Subject: Storage tower for our laser cutting cells

We build laser cutting cells and need a sheet metal storage tower with a loader. It keeps raw sheets, lays them one at a time on the laser's shuttle table, and takes the cut sheets away. Our customers run it unattended at night, so two sheets stuck together must never reach the table. Cut parts often lie loose in their skeleton and have to travel with it.

Sheets run from 1,500 x 1,000 to 3,025 x 1,520 mm, up to 25 mm thick and 900 kg. We want 15 storage levels, each for 3,000 kg and a raw pile of 90 mm, and a place for a cut pile of 240 mm. A full load should rise at 180 mm/s.

The hall allows 7.0 m of height, 5.0 m along the sheet and 6.5 m from front to rear, the table's place and all moving parts included. With four levels equipped, the empty machine may weigh 12 t.

The table's slats have their tops at 900 mm. They run from front to rear at a pitch of 52 mm, are 4 mm thick, and are free for 100 mm below their tops. The table comes in lengthwise and needs a clear way 1.0 m high and 2.5 m wide. Forklifts with forks 50 mm thick bring raw packs and fetch cut piles at the front.

If a hoisting part breaks while the load is at rest, the load may sink 50 mm at most. If it breaks during a move, the load must still be caught.

The hall is dry, with cutting dust. There is 400 V three-phase for 24 kW, and air at 6 bar. We supply the fence and its light barriers.

We expect to order 40 a year. It is a middle-priced machine: cost matters, but downtime costs our customers more.

**Design reasoning**

**What the numbers ask for**

A full load is 3,000 kg plus 350 kg allowed for its carrier, or 32.9 kN. With a lift of about 1,500 kg, the hoist holds (3,000 + 350 + 1,500) x 9.81 = 47.6 kN, 23.8 kN a side. The second load case is a 900 kg sheet held far out over the table.

Height is tight. Each sheet pile lies on a cassette, a flat frame with ribs 100 deep. Rib 100, pile 90 and 20 of air give a pitch of 210. With only 15 of air, the sag of the cassette above, an estimated 11, and pulling 4 higher could use it all up. Below the rack come the table, a loading device and the cut pile, so the first level is at 2,610. The fifteenth is at 2,610 + 14 x 210 = 5,550, and the roof ends at 6,270.

**Layout: rack over the table, lift in front**

| Choice | Taken | Alternative | Why it loses |
|---|---|---|---|
| Rack | above the table | beside it | one more cassette depth: 5.80 + 1.56 = 7.36 m, over 6.5 |
| Moving a cassette | pulled along rails | telescopic arms under it | arms 100 deep make the pitch 310: 2,610 + 14 x 310 + 720 = 7,670 high |
| Cut sheets | tines between the slats | suction cups | cups leave loose parts behind and leak at the cuts |
| Hoist chains | 429 ahead of the guides | in line with them | worst guide roller 15.5 kN (32.9 x 0.745 / 0.79 / 2), against 11.2 kN |

The 11.2 kN comes from the fork fully out: 8.83 kN x 2.00 m / 0.79 m / 2. Both figures leave out the lift's and the fork's own weight, and a half-pulled cassette.

The base is two side trusses on legs. Their lower chords start at 1,120, so the table runs in beneath them. The rear legs stand far enough back to leave it 2.50 m while the fork fetches a sheet; 80 further forward, it would have only 2.42.

**Lifting 3 t, and catching it**

One 15 kW gearmotor turns a shaft across the roof, which keeps both sides in step. Each side has a 20B-2 chain of 170 kN, 7 times its load. The far side lags by the shaft's twist: 1.70 kN m x 3,160 mm over a 76 x 10 tube is 0.029 rad, or 2 mm at the chain.

A milled link joins lift and chain. Its 10.19 pins shear in four planes: 23,800 / 326 = 73 MPa. Tie rods beside the chain level the lift.

A spring pushes a square bolt into a toothed rack on each column. The tooth pitch is 42, a fifth of a level. Air draws the bolts back only during a move. A switch counts teeth against the encoder and trips the bolts if the two differ.

**Sliding a full cassette**

Cassettes slide on plastic strips. At a friction of 0.24 that takes 7.9 kN, and about 9 kN (estimated) where the strips' ramps climb a step between lift and rail. A chain on each arm does the pulling. Its sprocket hub must pass inside the catch, so it is only 28 wide. At 4.5 kN a side, one key would bear 4,500 x 45.8 / 12.5 / (28 x 3) = 196 MPa. Two opposite keys halve that.

A rail is 8 mm sheet, folded. Its lip bends at 16,400 / 1,500 x 92 / 10.7 = 94 MPa under an even load. The four cassette ribs carry 7.4 kN each: 3,680 x 930 / 45,200 = 76 MPa, with a sag of about 8 mm.

**One sheet down, one sheet out**

A frame with 24 cups of 160 hangs on four pairs of ropes in the base. A single rope that broke would drop its corner. Either rope of a pair can hold the corner's 1,070 / 4 = 268 kg, or 2.6 kN, alone: it breaks at about 19 kN, and its own eye bolt may carry 700 kg. At 60 kPa the cups hold 28.9 kN against 8.8. The smallest sheet meets eight cups: 9.6 kN against 2.9. A peel cup lifts the front left corner of thin sheets first, where every size of sheet lies, and a sensor checks for a double sheet. The cassette then slides 1,600 to the rear, and the frame sinks to the table.

The fork has 58 tines of 30 x 40 x 2 at the slats' pitch, with 9 free each side. Fully out, a tine carries 152 N at 900 from its root: 50 MPa, with a tip sag of about 8 mm. Drawing back, the fork leaves the sheet behind a comb of 57 fingers, on the cut pile.

At the front, a cart holds packs on flat pins that pass between the tines with 5 each side. The lowered cassette lies 55 under the pins' tops, 5 more than a forklift's forks are thick.

**Force needed and force given**

| Axis | Needs | Has |
|---|---|---|
| Lift | 47.6 kN | 67 kN |
| Puller | 9 kN | 11.2 kN |
| Fork, stripping at friction 0.4 | 3.5 kN | 6 kN |
| Vacuum winch, 1,070 kg on a 63 radius | 660 N m | 945 N m |
| Cassette slide, 3,500 kg at 1 m/s² | 3.5 kN | 7.2 kN |
| Comb, folded | about 150 N m | 210 N m |
| Cart, 2% of 35.3 kN | 0.7 kN | 1.7 kN |
| Referencing arm, tip 275 out | only stops a pack | 68 N m, 247 N at the tip |
| Peel cup | up to 8.8 / 2 = 4.4 kN at the corner of a stiff 900 kg sheet: missed; thin ones to be tested | 1 kN from its cylinder, but the cup holds only 0.47 kN at 60 kPa |

**Pieces for 40 machines a year**

Forty a year pays for no casting or stamping tools. Nearly everything is sawn or laser-cut stock, welded in jigs and painted. That asks for straight cuts, flat plates and standard sections.

| Family | Material | Process |
|---|---|---|
| Trusses, legs, cross beams, cassettes, cart | S235 | tube and flats, sawn, welded |
| Rack uprights | S235 | I sections welded from flats |
| Rails | S355 | laser-cut, folded |
| Guide channels, lock racks, lift cheeks | S355 | sawn or laser-cut |
| Hoist chain links, lock bolts, puller and winch shafts | 42CrMo4 | milled, turned or ground |
| Chain guides, slide strips | HDPE | sawn profile and strip, milled |
| Tine rest | POM | laser-cut |

Motors, gearboxes, chains, sprockets, rollers, bearings, cylinders, cups and sensors are bought.

**Cables to a moving lift**

A hanging energy chain 3,550 long runs from a post at 3,100 to the lift. With the lift at its lowest, the bow stays about 100 above the floor. A second, small chain follows the fork. Most hoses and signal lines end at valve modules on lift and base, so few lines pass through the chains.

**Putting it up, and reaching it later**

Columns and base come first, dowelled at the joints. Then follow the slide, vacuum frame and comb, the rack with its rails and cassettes, the floor frame and cart, the lift, the roof, and last the hoist and its chains. The lift is levelled on its tie rods and proof-loaded at 125%. Slotted tail plates tension the puller chains, and plugged holes in the fork beam reach its motors' sockets.

**Check against the brief**

The model that follows doesn't yet have the drum brakes and the higher limit flag asked for below. They, the table's place and the other misses below hold up its release; the two interlocks, for table and fence, must work before the first run.

| Target | Verdict |
|---|---|
| 15 levels, 90 mm raw pile | all 15 fit; of the 20 of air, the sag of the cassette above takes an estimated 11 and pulling higher takes 4, which leaves 5; to be tested |
| 3,000 kg a level | rail lips and cassette ribs hold an even load, at 94 of 355 and 76 of 235 MPa; rails during pulling, uprights and base to be tested |
| Cut pile 240 | to be tested; tines pass 15 above it, less about 8 of sag at their tips. Packed solid it would weigh 3.025 x 1.52 x 0.24 x 7,850 = 8,660 kg: do your piles stay within 3,000? The controller must add up their mass too |
| Sheet sizes, 900 kg | sizes met; 900 kg holds for cups, winch and tines, the fork's carriages to be tested |
| 180 mm/s | met; 47.6 kN x 0.18 = 8.6 kW of 15 |
| 7.0 x 5.0 x 6.5 m | met: 6.27 x 4.44 x 5.80, slide out |
| 12 t | not shown: an estimated 14 t with sixteen cassettes, less twelve of about 220 kg as drawn, leaves 11.4 t; the pieces' masses have to be added up |
| Table's way, 1.0 x 2.5 m | size met: 1.02 x 2.97 with the lift up, and 2.50 wide while the fork fetches a sheet from the table. With the lift at the floor it is 2.41, so the controller lets the lift down there only while the table is out. The fetching lift ends only 20 in front of the sheets, so do your slats begin right at the table's front edge? If not, rack and fork must reach further back |
| Slats, 100 free below their tops | met: the tines reach 60 down |
| Forks 50 thick | 55 at the pins; thin sheets sag between them, so to be tested; if they touch the forks, the pins must be longer |
| Sinks 50 at most, at rest | 42 to the next tooth; the shock of landing to be tested. Missed by the vacuum frame, which nothing catches, at rest or moving, if its winch breaks: each drum shaft needs a spring-applied brake that also trips when the shaft outruns the motor. A shaft carries 660 / 2 = 330 N m; the brakes' size, their mounting and a place clear of the unloading cassette have to be worked out |
| Caught during a move | missed by the vacuum frame, as above; for the lift, to be tested |
| No double sheets | not shown: thick sheets need another way to part them, and a sensor whose range reaches 25 mm has to be found; thin ones to be tested |
| Loose cut parts | missed: parts can drop through if narrower than the 22 between tines or the 390 - 80 = 310 between the unloading cassette's ribs, and larger ones between the cart's pins. Can you leave them all tied to the skeleton by small bridges? If not, the pile needs a whole sheet under it, and parts under 22 stay a miss |
| 24 kW, air at 6 bar | power not shown: the motors add up to 23.7 kW at their shafts, and their losses come on top; which may run together has to be worked out and set in the controller. The cylinders' forces above are those at 6 bar |
| Dust | rollers and gearboxes sealed; life to be tested |
| Price, downtime | not costed: parts and labour have to be priced. Downtime isn't shown: the wearing parts' life and the time to change them have to be worked out |

Weak spots that stay open:

- In the last millimetres of pulling, the lift sinks on its chains and one rail corner would see an estimated 350 to 400 MPa. The pulling levels are taught 4 higher, which brings about 230. At the fifteenth the lift must stand 2,944 above the first level, but its upper limit flag still stands at 2,940: the flag must go 4 up, which leaves the tie rods 35 - 4 = 31 below the housings.
- Below its lowest level the lift presses its buffers only 10 before it rests on the cart; a solid stop or lower cart ribs must be worked out.
- The winch drums have 0.02 of play on their shafts, and the puller's catch link has side play in its chain; their wear is to be tested.
- The puller chains are unguarded and rely on the fence. Its gate and light barriers are wired to the safety controller, which must cut the torque of every drive before anyone reaches them.
- Some tube ends stay open to dust and need caps.

design.py (build123d, millimetres) builds the pieces and their assembly, and ends with product, the parts list, where each made piece names the folder of its shop programs. Its other words: bodies: what moves as one, the first standing still; joins: how the copies of a body hold; joints: a tree, each at 0 in the pose drawn; loops: pins that close a linkage; couples: gears, screws, belts and cables; cables: drawn only; order: each copy with the way it comes from, and how far; show: about six seconds of the product at work; stands: false if it is held, hung or bolted down; mounted: what a wall, door or bench holds; carries: the load of its use; yearly: how many are made in a year; spec: the ratings, loads, sizes and flows of such a product; drives: what moves each axis; tools: tool points with their payload; tolerances: datums, sizes and fits that matter, by piece. Part 1 of 6:

FILE: design.py
"""Sheet metal storage tower with lift, cassette puller, fork, vacuum loader and pin cart, for sheets of 3000 x 1500."""
import math
from collections import namedtuple

from build123d import *


# X runs along the sheet, Y from the guide columns to the rear. What stands on both sides is given for the right one.
OUT, REAR, UP = Vector(1, 0, 0), Vector(0, 1, 0), Vector(0, 0, 1)
IN, FRONT, DOWN = -OUT, -REAR, -UP
LEFT, RIGHT = SIDES = (-1, 1)
SAME, SPIN, FLIP = Rot(0, 0, 0), Rot(0, 0, 180), Rot(0, 180, 0)


def mid(middle, size):
    return middle - size / 2, middle + size / 2


def past(start, size):
    return start, start + size


def row(first, pitch, count):
    return [first + k * pitch for k in range(count)]


def spots(*coordinates):
    """Every point that the given X, Y and Z values make."""
    xs, ys, zs = (c if isinstance(c, (list, tuple)) else [c] for c in coordinates)
    return [Vector(x, y, z) for x in xs for y in ys for z in zs]


def rounded(us, vs, radius):
    """The corners of a rounded rectangle."""
    return [(u, v, radius) for u, v in zip(us + us[::-1], 2 * [vs[0]] + 2 * [vs[1]])]


class Block:
    """The limits of a piece along X, Y and Z. The piece is built about their middle."""

    twin = SAME  # the turn that makes it fit the left side

    def __init__(self, *limits, wall=0):
        self.xs, self.ys, self.zs = limits = [tuple(sorted(pair)) for pair in limits]
        (self.inner, self.outer), (self.front, self.rear), (self.bottom, self.top) = limits
        self.x, self.y, self.z = middle = [sum(pair) / 2 for pair in limits]
        self.at, self.size, self.wall = Vector(middle), Vector([high - low for low, high in limits]), wall


class Plate(Block):
    """A flat piece: the limits of its thickness, and its outline along the two other axes. A third number rounds a corner."""

    def __init__(self, normal, limits, outline, windows=()):
        self.normal, self.outline, self.windows = normal, outline, windows
        extent = [(min(p[k] for p in outline), max(p[k] for p in outline)) for k in (0, 1)]
        self.middle = [sum(pair) / 2 for pair in extent]
        thin = [OUT, REAR, UP].index(normal)
        self.plane, self.twin = ((Plane.YZ, SAME), (Plane.XZ, SPIN), (Plane.XY, FLIP))[thin]
        super().__init__(*extent[:thin], limits, *extent[thin:])


class Folded(Plate):
    """Sheet that is folded along Y: the middle line of its section, its thickness and the inner radius of its bends."""

    def __init__(self, ys, line, thickness, radius):
        self.line, self.thickness, self.radius = [Vector(p) for p in line], thickness, radius
        legs = [(b - a).normalized() for a, b in zip(self.line, self.line[1:])]
        faces = {1: [], -1: []}
        for point, before, after in zip(self.line, legs[:1] + legs, legs + legs[-1:]):
            mitre = UP.cross(before + after) * (thickness / 2 / (1 + before.dot(after)))
            turn = round(before.cross(after).Z, 6)
            for side, corners in faces.items():
                corner = point + mitre * side
                corners.append((corner.X, corner.Y, *([radius + (0 if side * turn > 0 else thickness)] if turn else [])))
        super().__init__(REAR, ys, faces[1] + faces[-1][::-1])


Strut = namedtuple("Strut", "w h wall span run")  # a diagonal between two faces that lie span apart
Screws = namedtuple("Screws", "kind d length way spots")  # way: the side that the heads are on
Holes = namedtuple("Holes", "way spots d depth sunk", defaults=(None, 0))
Chain = namedtuple("Chain", "pitch roller inside width height strands pin link")  # link: the width over an inner link
AngleGear = namedtuple("AngleGear", "width radius offset barrel length bolts thread sleeve")
Air = namedtuple("Air", "square body stroke eyes out", defaults=(0,))  # out: how far its rod stands out
Pillow = namedtuple("Pillow", "bore height length width foot bolts thread ring insert grub")
Key = namedtuple("Key", "width height depth length")
Hub = namedtuple("Hub", "d xs bore key grub grub_x paired", defaults=(None, None, 0, False))  # keyed on top, with a grub screw from below; paired: this bears on a second key

# Standard parts
BOLT, SCREW, SUNK, GRUB = "Bolt", "Screw", "Sunk screw", "Grub screw"  # ISO 4017, 4762, 10642, 4026; class 8.8 or more, set with thread locker
PITCH = {4: 0.7, 6: 1, 8: 1.25, 10: 1.5, 12: 1.75, 14: 2, 16: 2, 18: 1, 20: 2.5}
CLEAR = {4: 4.5, 6: 6.6, 8: 9, 10: 11, 12: 13.5, 14: 15.5, 16: 17.5, 20: 22}
HEXAGON = {6: (10, 4), 8: (13, 5.3), 10: (16, 6.4), 12: (18, 7.5), 14: (21, 8.8), 16: (24, 10), 20: (30, 12.5)}  # across flats, head
SOCKET = {4: (7, 3), 6: (10, 5), 8: (13, 6), 12: (18, 10)}  # head, key
NUT_HEIGHT = {12: 10.8, 16: 14.8, 20: 18}
PLAY, CUT_PLAY, TIGHT, PRESS = 0.1, 0.3, 0.02, 0.04  # machined running fit, laser-cut fit, housing seat or push fit, driven pin
HOIST_PIN_PRESS, PULLER_PIN_PRESS = 0.08, 0.055  # chain pins sit as tight as in their own plates
# Open cut edges are broken before coating: small plates in the tumbler, large ones on the mill, sawn ends and all others by hand.
EDGE_BREAK = 0.3
LEAD_IN = 55  # the mitre at the ends of the side guides
KEY_HOLE, GROMMET, WIDE_GROMMET = 34, 30, 44  # holes in tubes, for a socket spanner and for cables
HOIST_CHAIN = Chain(31.75, 19.05, 19.6, 80, 18, (-18.2, 18.2), 10.19, 29)  # ISO 606 20B-2; its waisted plates have the height of the waist
WINCH_CHAIN = Chain(25.4, 15.88, 17, 36, 21, (0,), 8.28, 25.4)  # ISO 606 16B-1
PULLER_CHAIN = Chain(19.05, 12.07, 11.7, 22, 16, (0,), 5.72, 15.6)  # ISO 606 12B-1
UCP208, UCP214 = Pillow(40, 49.2, 184, 54, 18, 137, 14, 52, 49, 8), Pillow(70, 79.4, 266, 72, 27, 210, 20, 90, 74, 10)
HOIST_KEY, WINCH_KEY = Key(20, 12, 7.5, 110), Key(12, 8, 5, 56)  # DIN 6885 A
PULLER_KEY, PINION_KEY, PINION_BORE = Key(8, 7, 4, 36), Key(6, 6, 3.5, 28), 20
ARM_AIR, COMB_AIR, CART_AIR = Air(65, 186, 80, 314), Air(75, 246, 125, 380), Air(75, 171, 50, 355, 50)  # ISO 15552, 50 x 80, 63 x 125 and 63 x 50
AIR_ROD, ROD_THREAD, EYE_D, EYE_WIDTH = 20, 10, 42, 21  # piston rods, and their ISO 8139 eyes
EYE_PIN, SHOULDER, EYE_THREAD, EYE_THREAD_LENGTH = 16, 25, 12, 18  # ISO 7379 shoulder screws
TRACK_ROLLER, TRACK_HUB, TRACK_WALL = (77.5, 28), 9, 11  # roller, its stand-off, wall of its 100 x 45 channel
AXIAL_ROLLER, AXIAL_REACH = (24, 14), 40.8  # an eccentric sets it 2 each way, against the channel's web
ROLLER_SPIGOT, ROLLER_WASHER = (30, 15), (17, 45, 6)  # the spigot carries the load in a reamed seat; DIN 6340 washer
TRACK_STOP = Vector(20, 25, 60)
STOP_ROOM = TRACK_ROLLER[0] / 2 + CUT_PLAY + TRACK_STOP.Y / 2  # from a roller at the end of its stroke to its stop
SWITCH_THREAD, SWITCH_REACH, SWITCH_BODY, SWITCH_GAP = 18, 50, 30, 3  # inductive switches M18 x 1
SWITCH_BRACKET = Block(mid(0, 10), mid(0, 50), mid(0, 80))
MODULE = Vector(45, 300, 90)  # remote inputs and outputs with valves
GLAND_LENGTH, SERVO_MOTOR = 22, (95, 250)  # the square and the length of the servo motors


def grub_at(size):
    """Where the grub screw of a pillow block's insert lies, from its middle."""
    return Vector(size.insert / 2 - 0.7 * size.grub, 0, size.ring / 2)


def pitch_radius(chain, teeth):
    return chain.pitch / 2 / math.sin(math.pi / teeth)


def centres(chain, links, teeth):
    """How far apart two equal sprockets stand in an endless chain."""
    return (links - teeth) * chain.pitch / 2


# Base: two side trusses between flanged joints, leg frames in front and behind, a lattice tie across the rear.
SIDE, JOINTS, JOINT_FLANGE, FLANGE, PAD, FOOT_ZS = 1870, (695, 2240), 20, 15, 25, (0, 20)
JOINT_PLATE = Block(mid(SIDE, 160), past(JOINTS[0], JOINT_FLANGE), (1050, 1890))
JOINT_BOLTS = [Screws(BOLT, 20, 65, FRONT, spots(mid(SIDE, 100), y - JOINT_FLANGE, (1085, 1355, 1680))) for y in JOINTS]
JOINT_DOWELS = [Holes(way, spots(mid(SIDE, 100), y + way.Y * JOINT_FLANGE, 1520), 20) for way, y in zip((FRONT, REAR), JOINTS)]
UPPER_CHORD = Block(JOINT_PLATE.xs, (JOINT_PLATE.rear, JOINTS[1] - JOINT_FLANGE), past(JOINT_PLATE.top, -160), wall=8)
LOWER_CHORD = Block(JOINT_PLATE.xs, UPPER_CHORD.ys, (1120, 1320), wall=8)
TRUSS_WEB, TRUSS_WEB_YS = Strut(100, 100, 6, UPPER_CHORD.bottom - LOWER_CHORD.top, 360), (1075, 1790)
FRONT_WEB, FRONT_WEB_Y = Strut(60, 60, 5, TRUSS_WEB.span, 250), 430
WEB_Z = LOWER_CHORD.top + TRUSS_WEB.span / 2
FRONT_LEG = Block(past(UPPER_CHORD.inner, 200), (115, 235), (FOOT_ZS[1], 2090), wall=10)
FRONT_LEG_CAP = Block(FRONT_LEG.xs, FRONT_LEG.ys, past(FRONT_LEG.top, 6))
FRONT_UPPER_CHORD = Block(JOINT_PLATE.xs, (FRONT_LEG.rear, JOINTS[0] - JOINT_FLANGE), UPPER_CHORD.zs, wall=8)
FRONT_LOWER_CHORD = Block(JOINT_PLATE.xs, FRONT_UPPER_CHORD.ys, LOWER_CHORD.zs, wall=8)
SENSOR_POST = Block(mid(1820, 25), mid(650, 25), (UPPER_CHORD.top, 2770))
REAR_LOWER_CHORD = Block(JOINT_PLATE.xs, (JOINTS[1] + JOINT_FLANGE, 3300), LOWER_CHORD.zs, wall=8)
SLOPE = 23
SLOPING_CHORD = Strut(160, 100, 6, REAR_LOWER_CHORD.size.Y, REAR_LOWER_CHORD.size.Y * math.tan(math.radians(SLOPE)))
SLOPING_Z = UPPER_CHORD.top - (SLOPING_CHORD.run + SLOPING_CHORD.h / math.cos(math.radians(SLOPE))) / 2
REAR_LEG = Block(JOINT_PLATE.xs, past(REAR_LOWER_CHORD.rear, 200), (FOOT_ZS[1], 1396), wall=8)  # top: the middle of its mitre
REAR_LEG_CAP = Block(JOINT_PLATE.xs, mid(REAR_LEG.y, 212), past(REAR_LEG.top, 6))
REAR_FOOT = Block(mid(1850, 290), mid(3410, 380), FOOT_ZS)
ANCHOR = 24  # holes for M20 floor anchors
REAR_ANCHORS = Holes(UP, spots(mid(REAR_FOOT.x, 220), mid(REAR_FOOT.y, 310), 0), ANCHOR)
TIE_PAD = Block(past(UPPER_CHORD.inner, -PAD), REAR_LEG.ys, (30, 690))
TIE_PLATE = Block(past(TIE_PAD.inner, -FLANGE), TIE_PAD.ys, TIE_PAD.zs)
BETWEEN_PADS = mid(0, 2 * TIE_PLATE.inner)
TIE_TOP = Block(BETWEEN_PADS, mid(REAR_LEG.y, 160), past(TIE_PAD.top, -160), wall=6)
TIE_BOTTOM = Block(BETWEEN_PADS, TIE_TOP.ys, past(TIE_PAD.bottom, 200), wall=6)
TIE_WEB, TIE_WEB_XS = Strut(100, 100, 5, TIE_TOP.bottom - TIE_BOTTOM.top, 270), row(215, 430, 4)
TIE_BOLTS = Screws(BOLT, 16, 35, IN, spots(TIE_PLATE.inner, mid(REAR_LEG.y, 144), (290, 470)))

# Guide columns: a roller channel between two posts, stiffened by a tee.
COLUMN_ZS = (FOOT_ZS[1], 5985)
GUIDE = Block((1750, 1810), mid(-60, 150), COLUMN_ZS, wall=13)
LOCK_POST = Block(past(GUIDE.inner, 100), past(GUIDE.front, -100), COLUMN_ZS, wall=8)
COLUMN_POST = Block(LOCK_POST.xs, (GUIDE.rear, FRONT_LEG.front), COLUMN_ZS, wall=8)
COLUMN_FLANGE = Block(past(FRONT_LEG.outer, -12), mid(0, 150), COLUMN_ZS)
COLUMN_WEB = Block((GUIDE.outer, COLUMN_FLANGE.inner), mid(0, 12), COLUMN_ZS)
FRONT_FOOT = Block((1740, 2050), (-320, 250), FOOT_ZS)
FRONT_ANCHORS = Holes(UP, spots((1800, 2000), -280, 0) + spots(2025, (-120, 200), 0), ANCHOR)
ROLLER_YS = mid(GUIDE.y, GUIDE.size.Y - 2 * GUIDE.wall)
COLUMN_CAP = Plate(UP, past(COLUMN_ZS[1], 25), [
    (GUIDE.inner, LOCK_POST.front), (FRONT_LEG.outer, LOCK_POST.front), (FRONT_LEG.outer, COLUMN_POST.rear), (GUIDE.inner, COLUMN_POST.rear),
    (GUIDE.inner, ROLLER_YS[1] + 2), (GUIDE.outer - 10, ROLLER_YS[1] + 2, 4), (GUIDE.outer - 10, ROLLER_YS[0] - 2, 4), (GUIDE.inner, ROLLER_YS[0] - 2)])
CAP_BOLTS = Screws(BOLT, 16, 45, DOWN, spots((1885, 1945), (-190, 70), COLUMN_CAP.bottom))
SPLICE_XS, SPLICE_YS = past(FRONT_LEG.outer, 12), (-55, 215)
UPPER_SPLICE = Plate(OUT, SPLICE_XS, [(y, z, 20) for y, z in zip(SPLICE_YS + SPLICE_YS[::-1], (1876, 1876, FRONT_LEG.top, FRONT_LEG.top))])
LOWER_SPLICE = Plate(OUT, SPLICE_XS, [
    (SPLICE_YS[0], FOOT_ZS[1]), (SPLICE_YS[1], FOOT_ZS[1]), (SPLICE_YS[1], 750, 20), (SPLICE_YS[0], 750, 50), (SPLICE_YS[0], 540, 40),
    (0, 480, 40), (0, 300, 40), (SPLICE_YS[0], 240, 40)])
SPLICE_BOLTS = Screws(BOLT, 10, 25, OUT, spots(SPLICE_XS[1], FRONT_LEG.y, (70, 270, 500, 700, 1925, 2040)))
INNER_SPLICE = Plate(OUT, past(GUIDE.inner, -10), [
    (y, LOWER_SPLICE.z + end * z, r) for end in SIDES for y, z, r in ((80, 100, 30), (45, 150, 30), (45, 365, 20), (FRONT_LEG.rear, 365, 20))[::-end]])
SPLICE_PACKING = Block((GUIDE.inner, FRONT_LEG.inner), mid(FRONT_LEG.y, 60), (FOOT_ZS[1] + 20, LOWER_SPLICE.top - 20))
INNER_SPLICE_SCREWS = Screws(SUNK, 12, 30, IN, spots(INNER_SPLICE.inner, FRONT_LEG.y, [p.Z for p in SPLICE_BOLTS.spots if p.Z < LOWER_SPLICE.top]))
CABLE_POST = Block(past(FRONT_FOOT.outer, 80), (-200, -80), (FOOT_ZS[1], 3100), wall=6)
CABLE_POST_FOOT = Block(past(FRONT_FOOT.outer, 140), mid(CABLE_POST.y, 160), FOOT_ZS)
CABLE_POST_TIE = Block((COLUMN_FLANGE.outer, CABLE_POST.outer), past(CABLE_POST.rear, 60), past(CABLE_POST.top, -80), wall=5)
ENERGY_CHAIN_D, ENERGY_CHAIN_R, ENERGY_CHAIN_HOLE = 70, 250, 50  # its depth, its least radius, and the way for its leads at each end
FIXED_END = Vector(CABLE_POST.x, CABLE_POST.front - 50, CABLE_POST.top)  # the lift's energy chain hangs from the cap
CABLE_POST_CAP = Block(CABLE_POST.xs, (FIXED_END.Y - CABLE_POST.size.X / 2, CABLE_POST.rear), past(CABLE_POST.top, 4))
POST_TIE_CAP = Block(past(CABLE_POST_TIE.outer, 4), CABLE_POST_TIE.ys, CABLE_POST_TIE.zs)
CONNECTOR_BOX = Block(mid(CABLE_POST.x, 110), past(CABLE_POST.rear, 90), (1200, 1500))
CONNECTOR_SCREWS = Screws(SCREW, 6, 12, REAR, spots(CABLE_POST.x, CONNECTOR_BOX.front + 4, mid(CONNECTOR_BOX.z, 330)))
TOP_GLANDS, LOW_GLANDS = (spots(mid(CONNECTOR_BOX.x, 60), mid(CONNECTOR_BOX.y, 40), z) for z in CONNECTOR_BOX.zs[::-1])
REAR_GLANDS = spots(CONNECTOR_BOX.x, CONNECTOR_BOX.rear, row(CONNECTOR_BOX.bottom + 25, 40, 5))
FRAME_EARTH = Screws(SCREW, 6, 12, REAR, spots(CABLE_POST.x, CABLE_POST.rear, CONNECTOR_BOX.top + 150))  # on a bare spot
STOP_BOX = Block(past(FRONT_LEG.outer, 53), mid(FRONT_LEG.y, 68), mid(1600, 68))
STOP_SCREWS = Screws(SCREW, 4, 60, OUT, spots(STOP_BOX.outer, mid(STOP_BOX.y, 40), mid(STOP_BOX.z, 54)))

# Rack: two ladders of I sections, spliced at the lowest storage level, with folded rails.
UPRIGHTS, UPRIGHT, UPRIGHT_FLANGE, UPRIGHT_WEB = (850, 2170), 180, 14, 10
BAY_Y, LEVEL_PITCH = sum(UPRIGHTS) / 2, 210
UNLOADING_LEVEL, LEVELS = 2110, row(2610, LEVEL_PITCH, 15)
UPRIGHT_PAD = Block(mid(SIDE, UPRIGHT), mid(UPRIGHTS[0], UPRIGHT), past(UPPER_CHORD.top, PAD))
UPRIGHT_PLATE = Block(UPRIGHT_PAD.xs, UPRIGHT_PAD.ys, past(UPRIGHT_PAD.top, FLANGE))
HOUSING_ZS = past(COLUMN_CAP.top, 25)
LOW_ZS, HIGH_ZS = (UPRIGHT_PLATE.top, LEVELS[0]), (LEVELS[0] + 2 * FLANGE, HOUSING_ZS[1] - FLANGE)
LOW_INNER_FLANGE, HIGH_INNER_FLANGE = (Block(past(UPRIGHT_PAD.inner, UPRIGHT_FLANGE), UPRIGHT_PAD.ys, zs) for zs in (LOW_ZS, HIGH_ZS))
LOW_OUTER_FLANGE, HIGH_OUTER_FLANGE = (Block(past(UPRIGHT_PAD.outer, -UPRIGHT_FLANGE), UPRIGHT_PAD.ys, zs) for zs in (LOW_ZS, HIGH_ZS))
LOW_WEB, HIGH_WEB = (Block(mid(SIDE, UPRIGHT - 2 * UPRIGHT_FLANGE), mid(UPRIGHTS[0], UPRIGHT_WEB), zs) for zs in (LOW_ZS, HIGH_ZS))
UPRIGHT_BOLT_XS, UPRIGHT_BOLT_YS = mid(SIDE, 90), [y for upright in UPRIGHTS for y in mid(upright, 110)]
UPRIGHT_BOLTS = Screws(BOLT, 16, 35, UP, spots(UPRIGHT_BOLT_XS, UPRIGHT_BOLT_YS, LOW_ZS[0]))
LADDER_BOLTS = Screws(BOLT, 16, 50, UP, spots(UPRIGHT_BOLT_XS, UPRIGHT_BOLT_YS, HIGH_ZS[0]))
ROOF_BOLTS = Screws(BOLT, 16, 50, DOWN, spots(UPRIGHT_BOLT_XS, UPRIGHT_BOLT_YS, HIGH_ZS[1]))
FENCE_HOLES = Holes(OUT, spots(0, mid(UPRIGHTS[0], 90), (3150, 3205, 3550, 3605)), CLEAR[12])
BETWEEN_WEBS = (UPRIGHTS[0] + UPRIGHT_WEB / 2, UPRIGHTS[1] - UPRIGHT_WEB / 2)
MID_TIE = Block(past(SIDE, 55), BETWEEN_WEBS, mid(4260, 120), wall=7)
LONG_BRACE, LONG_BRACE_ZS = Strut(8, 50, 0, MID_TIE.size.Y, 1440), (3430, 5140)
SHORT_BRACE, SHORT_BRACE_Z = Strut(8, 50, 0, MID_TIE.size.Y, 560), 2245
LADDER_TIE = Block(past(UPRIGHT_PAD.inner + 5, 70), (UPRIGHT_PAD.rear, UPRIGHTS[1] - UPRIGHT / 2), past(LEVELS[0], FLANGE))
RAIL_SHEET, RAIL_TIP = 8, 1655
RAIL = Folded(mid(BAY_Y, 1500), [(UPRIGHT_PAD.inner - RAIL_SHEET / 2, LEVELS[0] - 170), (UPRIGHT_PAD.inner - RAIL_SHEET / 2, LEVELS[0] - RAIL_SHEET / 2),
                                 (RAIL_TIP, LEVELS[0] - RAIL_SHEET / 2)], RAIL_SHEET, 18)
RAIL_BOLTS = Screws(BOLT, 12, 20, IN, spots(UPRIGHT_PAD.inner - RAIL_SHEET, [y for upright in UPRIGHTS for y in mid(upright, 90)],
                                            [z - drop for z in [UNLOADING_LEVEL] + LEVELS for drop in (60, 135)]))
RAIL_STOP = Block((1660, 1720), past(RAIL.rear - 2, -25), past(LEVELS[0], 20))  # 3 behind a cassette's runner
CUT_STACK, LEVEL_BEAM_Z = 240, UNLOADING_LEVEL + 265  # two level eyes look at each other, just over a full pile of cut sheets
EYE_BODY, EYE_LENS, EYE_BOLTS = Vector(80, 30, 45), (22, 3), 40  # light sensors
LEVEL_EYE_HANGER = Block(past(LADDER_TIE.inner, 8), mid(BAY_Y, 60), (LEVEL_BEAM_Z + 15, LADDER_TIE.bottom))
LEVEL_EYE = Block(past(LEVEL_EYE_HANGER.outer, EYE_BODY.Y), mid(BAY_Y, EYE_BODY.X), past(LEVEL_BEAM_Z - 12, EYE_BODY.Z))
LEVEL_EYE_SCREWS = Screws(SCREW, 4, 35, OUT, spots(LEVEL_EYE.outer, mid(BAY_Y, EYE_BOLTS), LEVEL_EYE_HANGER.bottom + 10))

# Roof, with a housing for the hoist over each column.
ROOF_BOTTOM = Block(UPRIGHT_PAD.xs, (-230, 2520), past(HOUSING_ZS[1], UPRIGHT_FLANGE))
ROOF_TOP = Block(ROOF_BOTTOM.xs, ROOF_BOTTOM.ys, past(6220, -UPRIGHT_FLANGE))
ROOF_WEB = Block(mid(SIDE, UPRIGHT_WEB), ROOF_BOTTOM.ys, (ROOF_BOTTOM.top, ROOF_TOP.bottom))
ROOF_STIFFENER = Block((ROOF_WEB.outer, ROOF_TOP.outer), past(ROOF_TOP.rear, -12), ROOF_WEB.zs)
ROOF_BEAM, ROOF_BEAM_YS = Block(mid(0, 2 * ROOF_WEB.inner), mid(0, 100), mid(ROOF_WEB.z, 140), wall=5), (GUIDE.y, 690, 2450)
ROOF_STRIP = Block(past(1810, 80), (-160, 2400), past(ROOF_TOP.top, 40), wall=4)
ROOF_LUG = Block((ROOF_STRIP.outer, ROOF_TOP.outer), mid(UPRIGHTS[1], 220), past(ROOF_TOP.top, FLANGE))
ROOF_LUG_BOLTS = Screws(BOLT, 16, 50, UP, spots(ROOF_LUG.x + 5, mid(ROOF_LUG.y, 150), ROOF_LUG.top))
CHAIN_X, SHAFT_Y, SHAFT_Z = 1868, -560, HOUSING_ZS[1] + UCP214.height
HOUSING_XS, HOUSING_WALL = mid(CHAIN_X, 300), 20
CHAIN_SLOT = Block(mid(CHAIN_X, 112), (-790, -325), HOUSING_ZS)
HOUSING_FLOOR = Plate(UP, HOUSING_ZS, [(HOUSING_XS[0], -1000), (HOUSING_XS[1], -1000), (HOUSING_XS[1], 120), (HOUSING_XS[0], 120)],
                      [[(x, y, 5) for x, y in zip(CHAIN_SLOT.xs + CHAIN_SLOT.xs[::-1], 2 * [CHAIN_SLOT.front] + 2 * [CHAIN_SLOT.rear])]])
HOUSING_SIDE = Plate(OUT, past(HOUSING_XS[0], HOUSING_WALL), [
    (-980, HOUSING_ZS[1]), (ROOF_TOP.front, HOUSING_ZS[1]), (ROOF_TOP.front, 6240), (SHAFT_Y + 75, 6240), (SHAFT_Y + 75, 6065, 70),
    (SHAFT_Y - 75, 6065, 70), (SHAFT_Y - 75, 6240), (-730, 6240), (-730, 6135, 20), (-980, 6135)])
HOUSING_INSIDE = mid(CHAIN_X, HOUSING_FLOOR.size.X - 2 * HOUSING_WALL)
HOUSING_FRONT = Block(HOUSING_INSIDE, past(HOUSING_SIDE.front, HOUSING_WALL), past(HOUSING_ZS[1], 100))
HOUSING_BACK = Block(HOUSING_INSIDE, past(HOUSING_SIDE.rear, -HOUSING_WALL), HOUSING_SIDE.zs)
HOUSING_RIB = Plate(OUT, mid(1760, 25), [(-1000, HOUSING_ZS[0]), (-1000, 5940, 30), (-940, 5885, 30), (-350, 5885, 30), (-290, 5940, 30), (-290, HOUSING_ZS[0])])
HOUSING_RIB_XS = (HOUSING_RIB.x, 1960)
FASCIA = Block(mid(0, 2 * HOUSING_XS[0]), (-300, -250), (6170, 6270), wall=4)
TOP_EYE_HANGER = Block(mid(1680, 60), past(ROOF_BEAM_YS[1] + ROOF_BEAM.size.Y / 2, 8), (5960, 6130))
TOP_EYE = Block(mid(TOP_EYE_HANGER.x, EYE_BODY.Z), past(TOP_EYE_HANGER.front, -EYE_BODY.Y), past(TOP_EYE_HANGER.bottom, EYE_BODY.X))  # looks down, 5 before the runners
TOP_EYE_SCREWS = Screws(SCREW, 4, 35, FRONT, spots(TOP_EYE.x, TOP_EYE.front, mid(TOP_EYE.z, EYE_BOLTS)))

# Rear of the rack: two crossing braces, and two posts that keep sheets from sliding out.
BRACE_X, BRACE_ZS, GUSSET_YS = 1650, (1950, 6000), mid(2445, 12)
BRACE_LINE = Vector(2 * BRACE_X, 0, BRACE_ZS[1] - BRACE_ZS[0])
REAR_BRACE = Block(mid(0, 50), mid(0, 50), mid(0, round(BRACE_LINE.length) + 70), wall=4)
BRACE_HOLES = Holes(REAR, spots(0, 0, [*mid(0, BRACE_LINE.length), BRACE_LINE.length / 2 - 300]), CLEAR[16])
BRACE_BOLTS = Screws(BOLT, 16, 40, REAR, [Vector(0, 0, sum(BRACE_ZS) / 2) + BRACE_LINE.normalized() * hole.Z for hole in BRACE_HOLES.spots])
TOP_GUSSET = Plate(REAR, GUSSET_YS, [
    (ROOF_BOTTOM.outer, ROOF_BOTTOM.bottom), (ROOF_BOTTOM.inner - 2, ROOF_BOTTOM.bottom), (ROOF_BOTTOM.inner - 2, ROOF_BEAM.bottom), (1620, ROOF_BEAM.bottom),
    (1385, 5765, 20), (1470, 5695, 20), (1660, 5920, 40), (1820, 5920)])
LOW_GUSSET = Plate(REAR, GUSSET_YS, [(UPPER_CHORD.inner, 1710), (UPPER_CHORD.inner, 1870), (1670, 2010, 20), (1590, 1945, 20), (1720, 1710)])
BACK_STOP = Block(mid(640, 80), past(ROOF_BEAM_YS[2] + ROOF_BEAM.front - FLANGE, -80), (1750, 6180), wall=4)
BACK_STOP_ZS = (1810, ROOF_BEAM.z)
STOP_PAD = Block(BACK_STOP.xs, past(BACK_STOP.front, -FLANGE), mid(BACK_STOP_ZS[0], 96))
STOP_POST_BOLTS = [Screws(BOLT, 10, 16, REAR, spots(mid(0, 2 * BACK_STOP.x), BACK_STOP.front + BACK_STOP.wall, mid(BACK_STOP_ZS[0], 60))),
                   Screws(BOLT, 10, 16, FRONT, spots(mid(0, 2 * BACK_STOP.x), BACK_STOP.rear - BACK_STOP.wall, mid(BACK_STOP_ZS[1], 60)))]

# Hoist: an endless chain on each side runs over the drive sprocket, under one idler and back over two.
DRIVE_TEETH, IDLER_TEETH = 14, 11
DRIVE_R, IDLER_R = pitch_radius(HOIST_CHAIN, DRIVE_TEETH), pitch_radius(HOIST_CHAIN, IDLER_TEETH)
LIFT_STRAND, RETURN_STRAND, LOOP_Z = SHAFT_Y + DRIVE_R, -350, 1090
LOW_IDLER = Vector(CHAIN_X, SHAFT_Y - DRIVE_R - IDLER_R, 5640)
TOP_IDLERS = spots(CHAIN_X, (LOW_IDLER.Y, RETURN_STRAND - IDLER_R), 6195)
IDLER_HANGER = Block(past(CHAIN_SLOT.inner, 12), mid(LOW_IDLER.Y, 60), (LOW_IDLER.Z - 35, HOUSING_ZS[1]))
IDLER_WIDTH, IDLER_AXLE = CHAIN_SLOT.size.X - 2 * IDLER_HANGER.size.X, 25
IDLER_HUB = Hub(76, mid(0, IDLER_WIDTH - 4 * PLAY), IDLER_AXLE)
LONG_AXLE = Block(HOUSING_INSIDE, mid(TOP_IDLERS[0].Y, IDLER_AXLE), mid(TOP_IDLERS[0].Z, IDLER_AXLE))
SHORT_AXLE = Block(mid(CHAIN_X, IDLER_WIDTH), mid(LOW_IDLER.Y, IDLER_AXLE), mid(LOW_IDLER.Z, IDLER_AXLE))
SPACER_PLAY = 0.5  # each sawn spacer is so much short, so that a top idler has 1.4 of end play
IDLER_SPACER = Block((LONG_AXLE.inner, SHORT_AXLE.inner - SPACER_PLAY), mid(0, 32), mid(0, 32), wall=3)
LONG_AXLE_BOLTS = [Screws(BOLT, 12, 40, way, spots(x, [p.Y for p in TOP_IDLERS], LONG_AXLE.z)) for way, x in zip((IN, OUT), HOUSING_XS)]
SHORT_AXLE_BOLTS = [Screws(BOLT, 12, 35, way, spots(x, LOW_IDLER.Y, LOW_IDLER.Z)) for way, x in zip((IN, OUT), CHAIN_SLOT.xs)]
HOIST_PILLOW_XS = mid(CHAIN_X, CHAIN_SLOT.size.X + UCP214.insert)
HOIST_PILLOW_BOLTS = Screws(BOLT, 20, 50, UP, spots(HOIST_PILLOW_XS, mid(SHAFT_Y, UCP214.bolts), HOUSING_ZS[1] + UCP214.foot))
CROSS_SHAFT = Block(mid(0, 3400), mid(SHAFT_Y, 76), mid(SHAFT_Z, 76), wall=10)
SPIGOT, CROSS_PIN, CROSS_PIN_LENGTH, CROSS_PIN_XS = 120, 16, 80, (1610, 1670)
SPIGOT_SEAT, SPIGOT_SEAT_DEPTH, SPIGOT_PLAY = 60, 125, 0.04  # honed in the tube's ends
GEARBOX = Block((HOUSING_XS[1] + 20, 2280), mid(SHAFT_Y, 250), (5850, 6260))
GEARBOX_BOLTS = Screws(BOLT, 16, 40, OUT, spots(GEARBOX.inner, mid(SHAFT_Y, 300), (6065, 6120)))
DRIVE_HUB = Hub(104, mid(0, CHAIN_SLOT.size.X), UCP214.bore, HOIST_KEY, (10, 16), 42)
HOIST_SLEEVE = Hub(95, past(-GEARBOX.size.X / 2, GEARBOX.size.X + 20), UCP214.bore, HOIST_KEY, (10, 12), GEARBOX.size.X / 2 + 10)
STUB_XS, DRIVE_STUB_XS = ((CROSS_SHAFT.outer - SPIGOT, end) for end in (HOUSING_XS[1], GEARBOX.x + HOIST_SLEEVE.xs[1]))
HOIST_KEY_XS = (CHAIN_X, *mid(GEARBOX.x, 124))
MOTOR_TOP, MOTOR_D, MOTOR_LENGTH, MOTOR_FINS = 5770, 345, 665, 48

# Cassette, as it lies on the lift. The others stand in the rack.
LEDGE_Z, CASSETTE_Y, CASSETTE_DEPTH, PULLER_STROKE = LEVELS[0], -805, 1560, 2315
SLIDE_STRIP = Block((1657, 1702), past(CASSETTE_Y - CASSETTE_DEPTH / 2, 1500), past(LEDGE_Z, 8))
STRIP_RAMP, STRIP_RISE = 7, 6  # at both ends: it climbs a step between ledge and rail
RUNNER = Block(past(SLIDE_STRIP.outer, -100), SLIDE_STRIP.ys, past(SLIDE_STRIP.top, 12))
DOG_SLOT = Block(mid(1672, 32), mid(RUNNER.rear - 45, AIR_ROD + 2), RUNNER.zs)
CASSETTE_CAP = Block((1600, 1650), past(RUNNER.front, 4), past(RUNNER.bottom, -80))
CASSETTE_SIDE = Block(CASSETTE_CAP.xs, mid(CASSETTE_Y, CASSETTE_DEPTH - 2 * CASSETTE_CAP.size.Y), CASSETTE_CAP.zs, wall=4)
CASSETTE_RIB, CASSETTE_RIB_YS = Block(mid(0, 2 * CASSETTE_SIDE.inner), mid(0, 80), past(RUNNER.top, -100), wall=5), row(CASSETTE_Y - 585, 390, 4)
STRIP_WEAR = 1.5  # the heads of its screws lie so far back
STRIP_SCREWS = Screws(SUNK, 6, 16, DOWN, spots(SLIDE_STRIP.x, row(RUNNER.y - 660, 440, 4), LEDGE_Z + STRIP_WEAR))
CATCH_Y, CATCH_PIN_D = RUNNER.front + 35, 20
HOOK = Plate(OUT, past(CASSETTE_SIDE.inner, -12), [
    (RUNNER.front, RUNNER.bottom), (RUNNER.front, LEDGE_Z - 125, 8), (CATCH_Y - 16, LEDGE_Z - 125), (CATCH_Y - 10.5, LEDGE_Z - 110), (CATCH_Y - 10.5, LEDGE_Z - 72, 8),
    (CATCH_Y + 10.5, LEDGE_Z - 72, 8), (CATCH_Y + 10.5, LEDGE_Z - 110), (CATCH_Y + 16, LEDGE_Z - 125), (CATCH_Y + 45, LEDGE_Z - 125, 8),
    (CATCH_Y + 105, LEDGE_Z - 60), (CATCH_Y + 105, RUNNER.bottom)])
STORED, LOADED = (UNLOADING_LEVEL, LEVELS[0], LEVELS[12]), (UNLOADING_LEVEL, LEVELS[12])
SHEET, WIDEST_SHEET = Block(mid(0, 3000), past(RUNNER.front + 5, 1500), past(RUNNER.top, 5)), 3025

# Lift: two cheeks with their arms, and three cross members.
# At its lowest, a forklift has 55 between the cassette and the tops of the cart's pins. 35 above its highest, the tie rods meet the housings.
LIFT_RANGE = (-1875, 2940)
CHEEK = Plate(OUT, (1712, 1732), [
    (700, 1985), (700, 2800, 40), (460, 3020, 40), (-230, 3020, 40), (-760, 2730, 20), (-760, 2655, 10), (-1600, 2655, 20), (-1600, 2345, 10), (-1660, 2345, 10),
    (-1660, 2145, 10), (-1570, 2145, 10), (-1570, 2266, 10), (-1040, 2215, 100), (-880, 2130, 100), (-380, 2056), (300, 1985)],
    [[(630, 2285, 12), (460, 2285, 12), (460, 2175, 12), (540, 2175, 12)]])
ARM_TOP, SHACKLE_HOLES = 2655, Holes(OUT, spots(0, (-270, 40), 2815), 26)
ROLLER_D, AXIAL_PLAY = 123, 0.5  # the axial rollers are set by their eccentrics
ROLLER_ZS, ROLLER_FLANGE = (2140, 2930), Block(past(CHEEK.outer, FLANGE), mid(GUIDE.y, 190), mid(2140, 160))
ROLLER_BOLTS = Screws(BOLT, 14, 35, IN, spots(CHEEK.inner, mid(GUIDE.y, 150), [z for roller in ROLLER_ZS for z in mid(roller, 120)]))
MEMBERS = (Vector(0, 250, 2940), Vector(0, 500, 2065))
MEMBER_PLATE = Block(past(CHEEK.inner, -FLANGE), mid(MEMBERS[0].Y, 380), mid(MEMBERS[0].Z, 160))
UPPER_MEMBER, LOWER_MEMBER = (Block(mid(0, 2 * MEMBER_PLATE.inner), mid(p.Y, 200), mid(p.Z, 120), wall=6) for p in MEMBERS)
MEMBER_BOLTS = Screws(BOLT, 16, 35, IN, [s for p in MEMBERS for s in spots(MEMBER_PLATE.inner, mid(p.Y, 290), row(p.Z - 52, 52, 3))])
FRONT_BEAM_PLATE = Plate(OUT, past(CHEEK.inner, -12), [(-1650, 2150), (-1470, 2150, 20), (-1470, 2345), (-1650, 2345)])
FRONT_BEAM = Block(mid(0, 2 * FRONT_BEAM_PLATE.inner), (-1560, -1480), (2200, 2300), wall=5)
FRONT_BEAM_BOLTS = Screws(BOLT, 12, 30, IN, spots(FRONT_BEAM_PLATE.inner, -1620, (2180, 2300)) + spots(FRONT_BEAM_PLATE.inner, -1520, 2325))
FRONT_BEAM_HOLE = Holes(OUT, spots(FRONT_BEAM_PLATE.outer, FRONT_BEAM.y, FRONT_BEAM.bottom + 32), WIDE_GROMMET)
WEAR_STRIP = Block(SLIDE_STRIP.xs, (-1590, 715), past(LEDGE_Z, -6))
LEDGE = Block((SLIDE_STRIP.inner, CHEEK.inner), WEAR_STRIP.ys, past(WEAR_STRIP.bottom, -18))
CASSETTE_STOP = Block(LEDGE.xs, past(LEDGE.front, -20), (LEDGE.bottom, ARM_TOP - 10))
STOP_BOLT = Screws(BOLT, 12, 25, FRONT, spots(SLIDE_STRIP.x, CASSETTE_STOP.front, RUNNER.z))
SIDE_GUIDE = Block(past(CHEEK.inner, -8), (190, 670), past(LEDGE_Z + 5, 60))
SIDE_GUIDE_SCREWS = Screws(SUNK, 6, 25, IN, spots(SIDE_GUIDE.inner, row(SIDE_GUIDE.y - 195, 130, 4), SIDE_GUIDE.z + 10))
RUNNER_GUIDE = Block(SIDE_GUIDE.xs, (WEAR_STRIP.front, SIDE_GUIDE.front - 20), past(SIDE_GUIDE.bottom, 25))
FLAP_LINE = [(CHEEK.outer + 3, ARM_TOP - 55), (CHEEK.outer + 3, ARM_TOP), (1790, 2740)]
LONG_FLAP, SHORT_FLAP = Folded((-1060, -760), FLAP_LINE, 6, 8), Folded((-1545, -1385), FLAP_LINE, 6, 8)
COVER_ZS, COVER_SHEET = (2360, 2535), 2
COVER = Folded((-1170, -640), [(x, z) for x, z in zip([CHEEK.outer + 1] * 2 + [1790] * 2 + [CHEEK.outer + 1] * 2,
                                                      [COVER_ZS[0] - 25] + [COVER_ZS[0]] * 2 + [COVER_ZS[1]] * 2 + [COVER_ZS[1] + 25])], COVER_SHEET, 2)
COVER_SCREWS = Screws(SCREW, 6, 12, OUT, spots(CHEEK.outer + COVER_SHEET, mid(COVER.y, 460), mid(COVER.z, 205)))
LIFT_MODULE = Block(past(CHEEK.outer, MODULE.X), mid(COVER.y, MODULE.Y), mid(COVER.z, MODULE.Z))
BASE_MODULE = Block(past(UPPER_CHORD.inner, -MODULE.X), mid(1600, MODULE.Y), mid(UPPER_CHORD.z, MODULE.Z))
LIFT_MODULE_SCREWS = Screws(SCREW, 6, 55, OUT, spots(LIFT_MODULE.outer, mid(LIFT_MODULE.y, MODULE.Y - 24), LIFT_MODULE.z))
BASE_MODULE_SCREWS = Screws(SCREW, 6, 55, IN, spots(BASE_MODULE.inner, mid(BASE_MODULE.y, MODULE.Y - 24), BASE_MODULE.z))
BUFFER = Block(mid(1800, 110), mid(-760, 110), (1990, 2160))
BUFFER_SHELF = Block((CHEEK.outer, 1880), mid(BUFFER.y, 240), past(BUFFER.top, FLANGE))
BUFFER_GUSSET = Plate(REAR, past(BUFFER_SHELF.front, 12), [
    (CHEEK.outer, BUFFER_SHELF.top), (BUFFER_SHELF.outer, BUFFER_SHELF.top), (BUFFER_SHELF.outer, BUFFER_SHELF.top + 20), (CHEEK.outer, 2320)])
BUFFER_BOLT = Screws(BOLT, 16, 35, UP, spots(BUFFER.x, BUFFER.y, BUFFER_SHELF.top))
CARRIER_ARM = Block((CHEEK.outer, 2130), mid(-965, 80), past(2325, -10))  # takes the energy chain
TERMINAL_BOX = Block(mid(CABLE_POST.x, 80), mid(CARRIER_ARM.y, 150), past(CARRIER_ARM.top, 53))
MOVING_END = Vector(TERMINAL_BOX.x, TERMINAL_BOX.y, CARRIER_ARM.bottom)
BOW_ROOM = 105  # between the floor and the energy chain's bow, with the lift at its lowest
BOW_Z = BOW_ROOM + ENERGY_CHAIN_D / 2 - LIFT_RANGE[0] / 2  # the bow sinks half as far as the lift
TERMINAL_GLANDS = spots(TERMINAL_BOX.inner, row(TERMINAL_BOX.y - 56, 28, 5), TERMINAL_BOX.z)
TERMINAL_SCREWS = Screws(SCREW, 4, 60, UP, spots(mid(TERMINAL_BOX.x, 60), mid(TERMINAL_BOX.y, 60), TERMINAL_BOX.top))
LIFT_EARTH = Screws(SCREW, 6, 12, UP, spots(TERMINAL_BOX.inner - 120, CARRIER_ARM.y, CARRIER_ARM.top))
LIMIT_SWITCH = Screws(BOLT, SWITCH_THREAD, SWITCH_REACH, IN, spots(CHEEK.inner, 160, 2760))  # meets a flag on the left column at each end of the lift's range
LIMIT_FLAG = Block(past(CHEEK.inner + SWITCH_REACH + 3, 20), past(COLUMN_POST.rear, 70), mid(0, 40))
LIMIT_FLAG_ZS = [LIMIT_SWITCH.spots[0].Z + end + side * LIMIT_FLAG.top for end, side in zip(LIFT_RANGE, SIDES)]
CABLE_SUPPORT = Folded((-1235, -1120), [(CHEEK.outer + 2, 2330), (CHEEK.outer + 2, 2090), (1655, 2090)], 4, 4)
CABLE_TRAY = Block((CABLE_SUPPORT.inner, CHEEK.inner), (CABLE_SUPPORT.rear, -500), past(CABLE_SUPPORT.bottom, CABLE_SUPPORT.thickness))

# The lift hangs on each chain by a solid link. Its lands are the outer and middle plates of a connecting link, so that its pins shear in four planes.
# Two tie rods go down beside the chain into two hangers that straddle it
ANCHOR_Z, LINK_PLAY, ANCHOR_WINDOW = 2980, 0.4, (40, 6.5)  # a window takes two inner links; its length and corner radius
ANCHOR_LINK = Block(mid(CHAIN_X, 150), mid(LIFT_STRAND, 80), mid(ANCHOR_Z, 2 * HOIST_CHAIN.pitch))
ANCHOR_PINS = Holes(OUT, spots(CHAIN_X + HOIST_CHAIN.width / 2, LIFT_STRAND, mid(ANCHOR_Z, HOIST_CHAIN.pitch)), HOIST_CHAIN.pin - HOIST_PIN_PRESS)
TIE_ROD, TIE_ROD_LENGTH, TIE_ROD_DEPTH, TIE_ROD_YS = 16, 420, 45, mid(LIFT_STRAND, 44)  # the rods stand crosswise, clear of the pins
CHAIN_SPACER, HANGER_TOP = Block(mid(CHAIN_X, HOIST_CHAIN.width + 10), (-330, -265), (2420, 2620)), 2660
HANGER = Plate(OUT, past(CHAIN_SPACER.inner, -25), [
    (CHAIN_SPACER.rear, CHAIN_SPACER.bottom), (CHAIN_SPACER.rear, CHAIN_SPACER.top), (CHAIN_SPACER.front, CHAIN_SPACER.top), (-400, HANGER_TOP, 30),
    (TIE_ROD_YS[0] - 22, HANGER_TOP, 5), (TIE_ROD_YS[0] - 22, 2510, 30), (-345, 2510, 10), (CHAIN_SPACER.front, CHAIN_SPACER.bottom, 10)])
HANGER_XS = mid(CHAIN_X, CHAIN_SPACER.size.X + HANGER.size.X)
TIE_RODS = [Vector(x, y, HANGER_TOP - TIE_ROD_DEPTH + TIE_ROD_LENGTH) for x, y in zip(HANGER_XS, TIE_ROD_YS[::-1])]
CHAIN_BLOCK = Block((CHEEK.outer, HANGER.inner), CHAIN_SPACER.ys, CHAIN_SPACER.zs)
DIAMOND_AT = Vector(CHAIN_SPACER.outer + HANGER.size.X, -426, 2540)
DIAMOND = Plate(OUT, past(DIAMOND_AT.X, 10), [(DIAMOND_AT.Y + y, DIAMOND_AT.Z + z, r) for y, z, r in (
    (85, 0, 80), (25, 235, 15), (-25, 235, 15), (-85, 0, 80), (-25, -235, 15), (25, -235, 15))])
HANGER_BOLTS = Screws(BOLT, 20, 180, OUT, spots(DIAMOND_AT.X, CHAIN_SPACER.y, row(CHAIN_SPACER.z - 72, 72, 3)))
DIAMOND_SCREWS = Screws(SUNK, 8, 20, OUT, spots(DIAMOND.outer, DIAMOND.y, mid(DIAMOND.z, 32)))
DIAMOND_HOLE = Holes(OUT, spots(0, DIAMOND.y, DIAMOND.z - 150), 20)

# Fall locks: on each side a spring holds a square bolt in a ratchet rack, with five teeth to a storage level.
# Air draws the bolts back only while the lift moves, and a switch counts the teeth in step with the hoist's encoder
LOCK_X, LOCK_Z, LOCK_PITCH, LOCK_TEETH, LOCK_RACKS = 1782, 2720, LEVEL_PITCH / 5, 30, 4

LOCK_BACK, LOCK_TOOTH, LOCK_TIP, LOCK_RAMP, LOCK_DROP = 10, 14, 6, 34, 12  # at a storage level the bolt stands LOCK_DROP above a tooth
LOCK_BLOCK = Block((CHEEK.outer, 1812), past(CHAIN_SPACER.rear, -80), mid(LOCK_Z, 80))
LOCK_PIN = Block(mid(LOCK_X, 30), past(LOCK_BLOCK.rear - 1, -75), mid(LOCK_Z, 30))
LOCK_ROOT, LOCK_FOOT, LOCK_RUN = LOCK_POST.front - LOCK_BACK, LOCK_PIN.bottom - LOCK_DROP - 48 * LOCK_PITCH, LOCK_TOOTH / math.tan(math.radians(LOCK_RAMP))
LOCK_RACK = Plate(OUT, mid(LOCK_X, 25), [(LOCK_POST.front, LOCK_FOOT + LOCK_TEETH * LOCK_PITCH), (LOCK_POST.front, LOCK_FOOT)] + [
    (LOCK_ROOT - out, z + up) for z in row(LOCK_FOOT, LOCK_PITCH, LOCK_TEETH)
    for out, up in ((0, 0), (0, LOCK_PITCH - LOCK_TIP - LOCK_RUN), (LOCK_TOOTH, LOCK_PITCH - LOCK_TIP), (LOCK_TOOTH, LOCK_PITCH))])
LOCK_CYLINDER, LOCK_STROKE = Block(mid(LOCK_X, 65), past(LOCK_BLOCK.front, -70), mid(LOCK_Z, 65)), 20  # ISO 21287, 50 x 20
LOCK_SCREWS = Screws(SCREW, 6, 80, FRONT, spots(mid(LOCK_X, 46.5), LOCK_CYLINDER.front, mid(LOCK_Z, 46.5)))
TOOTH_SWITCH_AT = Vector(LOCK_X, LOCK_RACK.front - SWITCH_GAP - SWITCH_REACH, LOCK_BLOCK.top + SWITCH_BRACKET.top)

# Fork lock
FORK_LOCK, FORK_LOCK_STROKE = Block(past(CHEEK.outer, 112), mid(-1000, 80), mid(2262, 80)), 63  # ISO 21287, 63 x 63
FORK_LOCK_SCREWS = Screws(SCREW, 8, 130, OUT, spots(FORK_LOCK.outer, mid(FORK_LOCK.y, 56.5), mid(FORK_LOCK.z, 56.5)))
FORK_LOCK_HOLE = Holes(OUT, [FORK_LOCK.at], AIR_ROD + 1)

# Referencing arm, on the left cheek
ARM_POST, ARM_SWING, ARM_LEVER_R = Block(mid(1800, 40), mid(-1243, 40), (2405, 2760)), 60, 80
ARM_BUSH, ARM_BUSH_FLANGE, ARM_BUSH_PLAY = (44, 26), (53, 2), 0.05  # ISO 3547
ARM_LUG = Plate(UP, past(2573, -FLANGE), [(CHEEK.outer, ARM_POST.y - 45), (ARM_POST.x + 38, ARM_POST.y - 38, 34), (ARM_POST.x + 38, ARM_POST.y + 38, 34), (CHEEK.outer, ARM_POST.y + 45)])
ARM_LUG_ZS = (2434, ARM_LUG.z)
ARM_LEVER = Block((ARM_POST.x - 32, ARM_POST.x + ARM_LEVER_R + 18), mid(ARM_POST.y, 64), past(ARM_LUG.top + ARM_BUSH_FLANGE[1], 20))
ARM_ROD_EYE = Vector(ARM_POST.x, ARM_POST.y, ARM_LEVER.top) + OUT.rotate(Axis.Z, ARM_SWING / 2) * ARM_LEVER_R
ARM_BARREL_EYE = ARM_ROD_EYE + REAR * ARM_AIR.eyes
ARM_BRACKET = Block((CHEEK.outer, ARM_BARREL_EYE.X + 22), mid(ARM_BARREL_EYE.Y, 44), ARM_LEVER.zs)
ARM_TIP = Block(past(WIDEST_SHEET / 2, 25), mid(ARM_POST.y, 25), (RUNNER.top + 2, 2875))  # a pack that lies against it clears the puller by 10
ARM_FLAG = Plate(REAR, mid(ARM_POST.y, 8), [(ARM_POST.inner, ARM_TOP + 15), (ARM_POST.inner, ARM_POST.top - 5), (ARM_TIP.outer, 2835), (ARM_TIP.outer, ARM_TOP + 15)])
COLLAR_GRUB = 10, 12
ARM_COLLAR = Block(mid(ARM_POST.x, 63), mid(ARM_POST.y, 63), past(ARM_LUG_ZS[0] - FLANGE / 2 - ARM_BUSH_FLANGE[1] - CUT_PLAY, -18))

# Puller: a chain along each arm carries a catch.
PULLER_X, PULLER_Z, PULLER_TEETH = 1550, 2450, 15
PULLER_R, PULLER_YS = pitch_radius(PULLER_CHAIN, PULLER_TEETH), past(-1690, centres(PULLER_CHAIN, 272, PULLER_TEETH))
PULLER_BAR = Block(mid(PULLER_X, 30), (-1630, 700), mid(PULLER_Z, 50))
STANDOFF, STANDOFF_YS = Block((PULLER_BAR.outer, CHEEK.inner), mid(0, 60), past(PULLER_Z + 5, -25)), (-1450, -450, 500)
CHAIN_GUIDE = Block(mid(PULLER_X, 39), (-1642, 712), past(PULLER_BAR.top, 17))
GROOVE_Z, GROOVE = PULLER_Z + PULLER_R - PULLER_CHAIN.height / 2, PULLER_CHAIN.width + 1
GUIDE_SCREW_YS = row(-1500, 520, 5)
GUIDE_SCREWS = [Screws(SUNK, 6, 25, way, spots(PULLER_X, GUIDE_SCREW_YS, PULLER_Z + way.Z * (GROOVE_Z - PULLER_Z))) for way in (UP, DOWN)]
GUIDE_SLOT_YS, GUIDE_SHIFT = GUIDE_SCREW_YS[:2] + GUIDE_SCREW_YS[3:], 3  # the middle screw places a guide; under the others it shifts so far each way as it warms
BEARING, JOURNAL = (20, 42, 12), 20.01  # 6004, and its k5 seat on the shaft
BEARING_SPACER = Block(past(PULLER_BAR.inner, -12), past(PULLER_BAR.front, 100), mid(PULLER_Z, 30))  # lets the catch pass
BEARING_PLATE = Plate(OUT, past(BEARING_SPACER.inner, -FLANGE), [(PULLER_YS[0] + y, PULLER_Z + z, *r) for y, z, *r in (
    (-42, -42, 40), (20, -42, 20), (42, -15, 10), (160, -15), (160, 15), (42, 15, 10), (20, 42, 20), (-42, 42, 40))])
BEARING_PLATE_BOLTS = Screws(BOLT, 10, 40, IN, spots(BEARING_PLATE.inner, mid(BEARING_SPACER.y, 50), PULLER_Z))
TAIL_PLATE = Block(BEARING_SPACER.xs, past(PULLER_YS[1] + 22, -190), BEARING_SPACER.zs)
TAIL_BOLTS = Screws(BOLT, 12, 70, IN, spots(TAIL_PLATE.inner, past(TAIL_PLATE.front + 22, 40), PULLER_Z))
TAKE_UP = 5  # in their slots the tail plates shift so far each way, to tension the chain
TAIL_PIN, TAIL_PIN_LENGTH = Holes(OUT, spots(PULLER_X, PULLER_YS[1], PULLER_Z), 16), 55
TAIL_HUB = Hub(50, mid(0, PULLER_BAR.size.X - 4 * PLAY), TAIL_PIN.d)
PULLER_GEAR = AngleGear(112, 72, 60, 84, 115, (33.6, 33.6), 8, 40)  # size 063, bolt circle 95
GEAR_BLOCK = Block((1675, CHEEK.inner), past(-1595, 90), mid(PULLER_Z, 90))
GEAR_RING = Plate(OUT, past(GEAR_BLOCK.inner, -FLANGE), [(PULLER_YS[0] + y, PULLER_Z + z, *r) for y, z, *r in (
    (-85, -85, 84), (60, -85, 60), (100, -50, 20), (190, -50), (190, 50), (100, 50, 20), (60, 85, 60), (-85, 85, 84))])
PULLER_GEAR_AT = Vector(GEAR_RING.outer + PULLER_GEAR.width / 2, PULLER_YS[0], PULLER_Z)
PULLER_GEAR_BOLTS = Screws(BOLT, 8, 30, IN, spots(GEAR_RING.inner, mid(PULLER_YS[0], 2 * PULLER_GEAR.bolts[0]), mid(PULLER_Z, 2 * PULLER_GEAR.bolts[1])))
PULLER_SHAFT = Block((BEARING_PLATE.inner, PULLER_GEAR_AT.X + PULLER_GEAR.width / 2 + 3), mid(PULLER_YS[0], 25), mid(PULLER_Z, 25))
PULLER_HUB = Hub(60, mid(0, PULLER_BAR.size.X - 2), PULLER_SHAFT.size.Y, PULLER_KEY, (6, 12), 9.5, paired=True)  # short enough to pass inside the shoe, so two keys share its torque
PULLER_SLEEVE = Hub(PULLER_GEAR.sleeve, past(PULLER_GEAR.width / 2, -146), PULLER_SHAFT.size.Y, PULLER_KEY, (6, 8), -82)
PULLER_KEY_XS = (PULLER_X, *mid(PULLER_GEAR_AT.X, 60))
SHOE = Block(mid(PULLER_X, 50), past(CATCH_Y + 20, -180), past(GROOVE_Z + PULLER_CHAIN.height + 5.2, -40), wall=5)
NOSE = Block(mid(PULLER_X, 40), past(SHOE.rear, -60), past(SHOE.top, 30))
CATCH_PIN = Block(past(NOSE.inner - 1, 70), mid(CATCH_Y, CATCH_PIN_D), mid(NOSE.z, CATCH_PIN_D))
SHOE_LIP = Block(past(SHOE.outer - SHOE.wall, -4), SHOE.ys, past(CHAIN_GUIDE.bottom - 0.5, -5))  # reaches under the guide
# A solid link, welded under the shoe, takes the place of three links
CATCH_LINK, CATCH_FORK = Block(mid(PULLER_X, PULLER_CHAIN.width), mid(SHOE.y, 76), past(SHOE.top - SHOE.wall, -PULLER_CHAIN.height)), 18
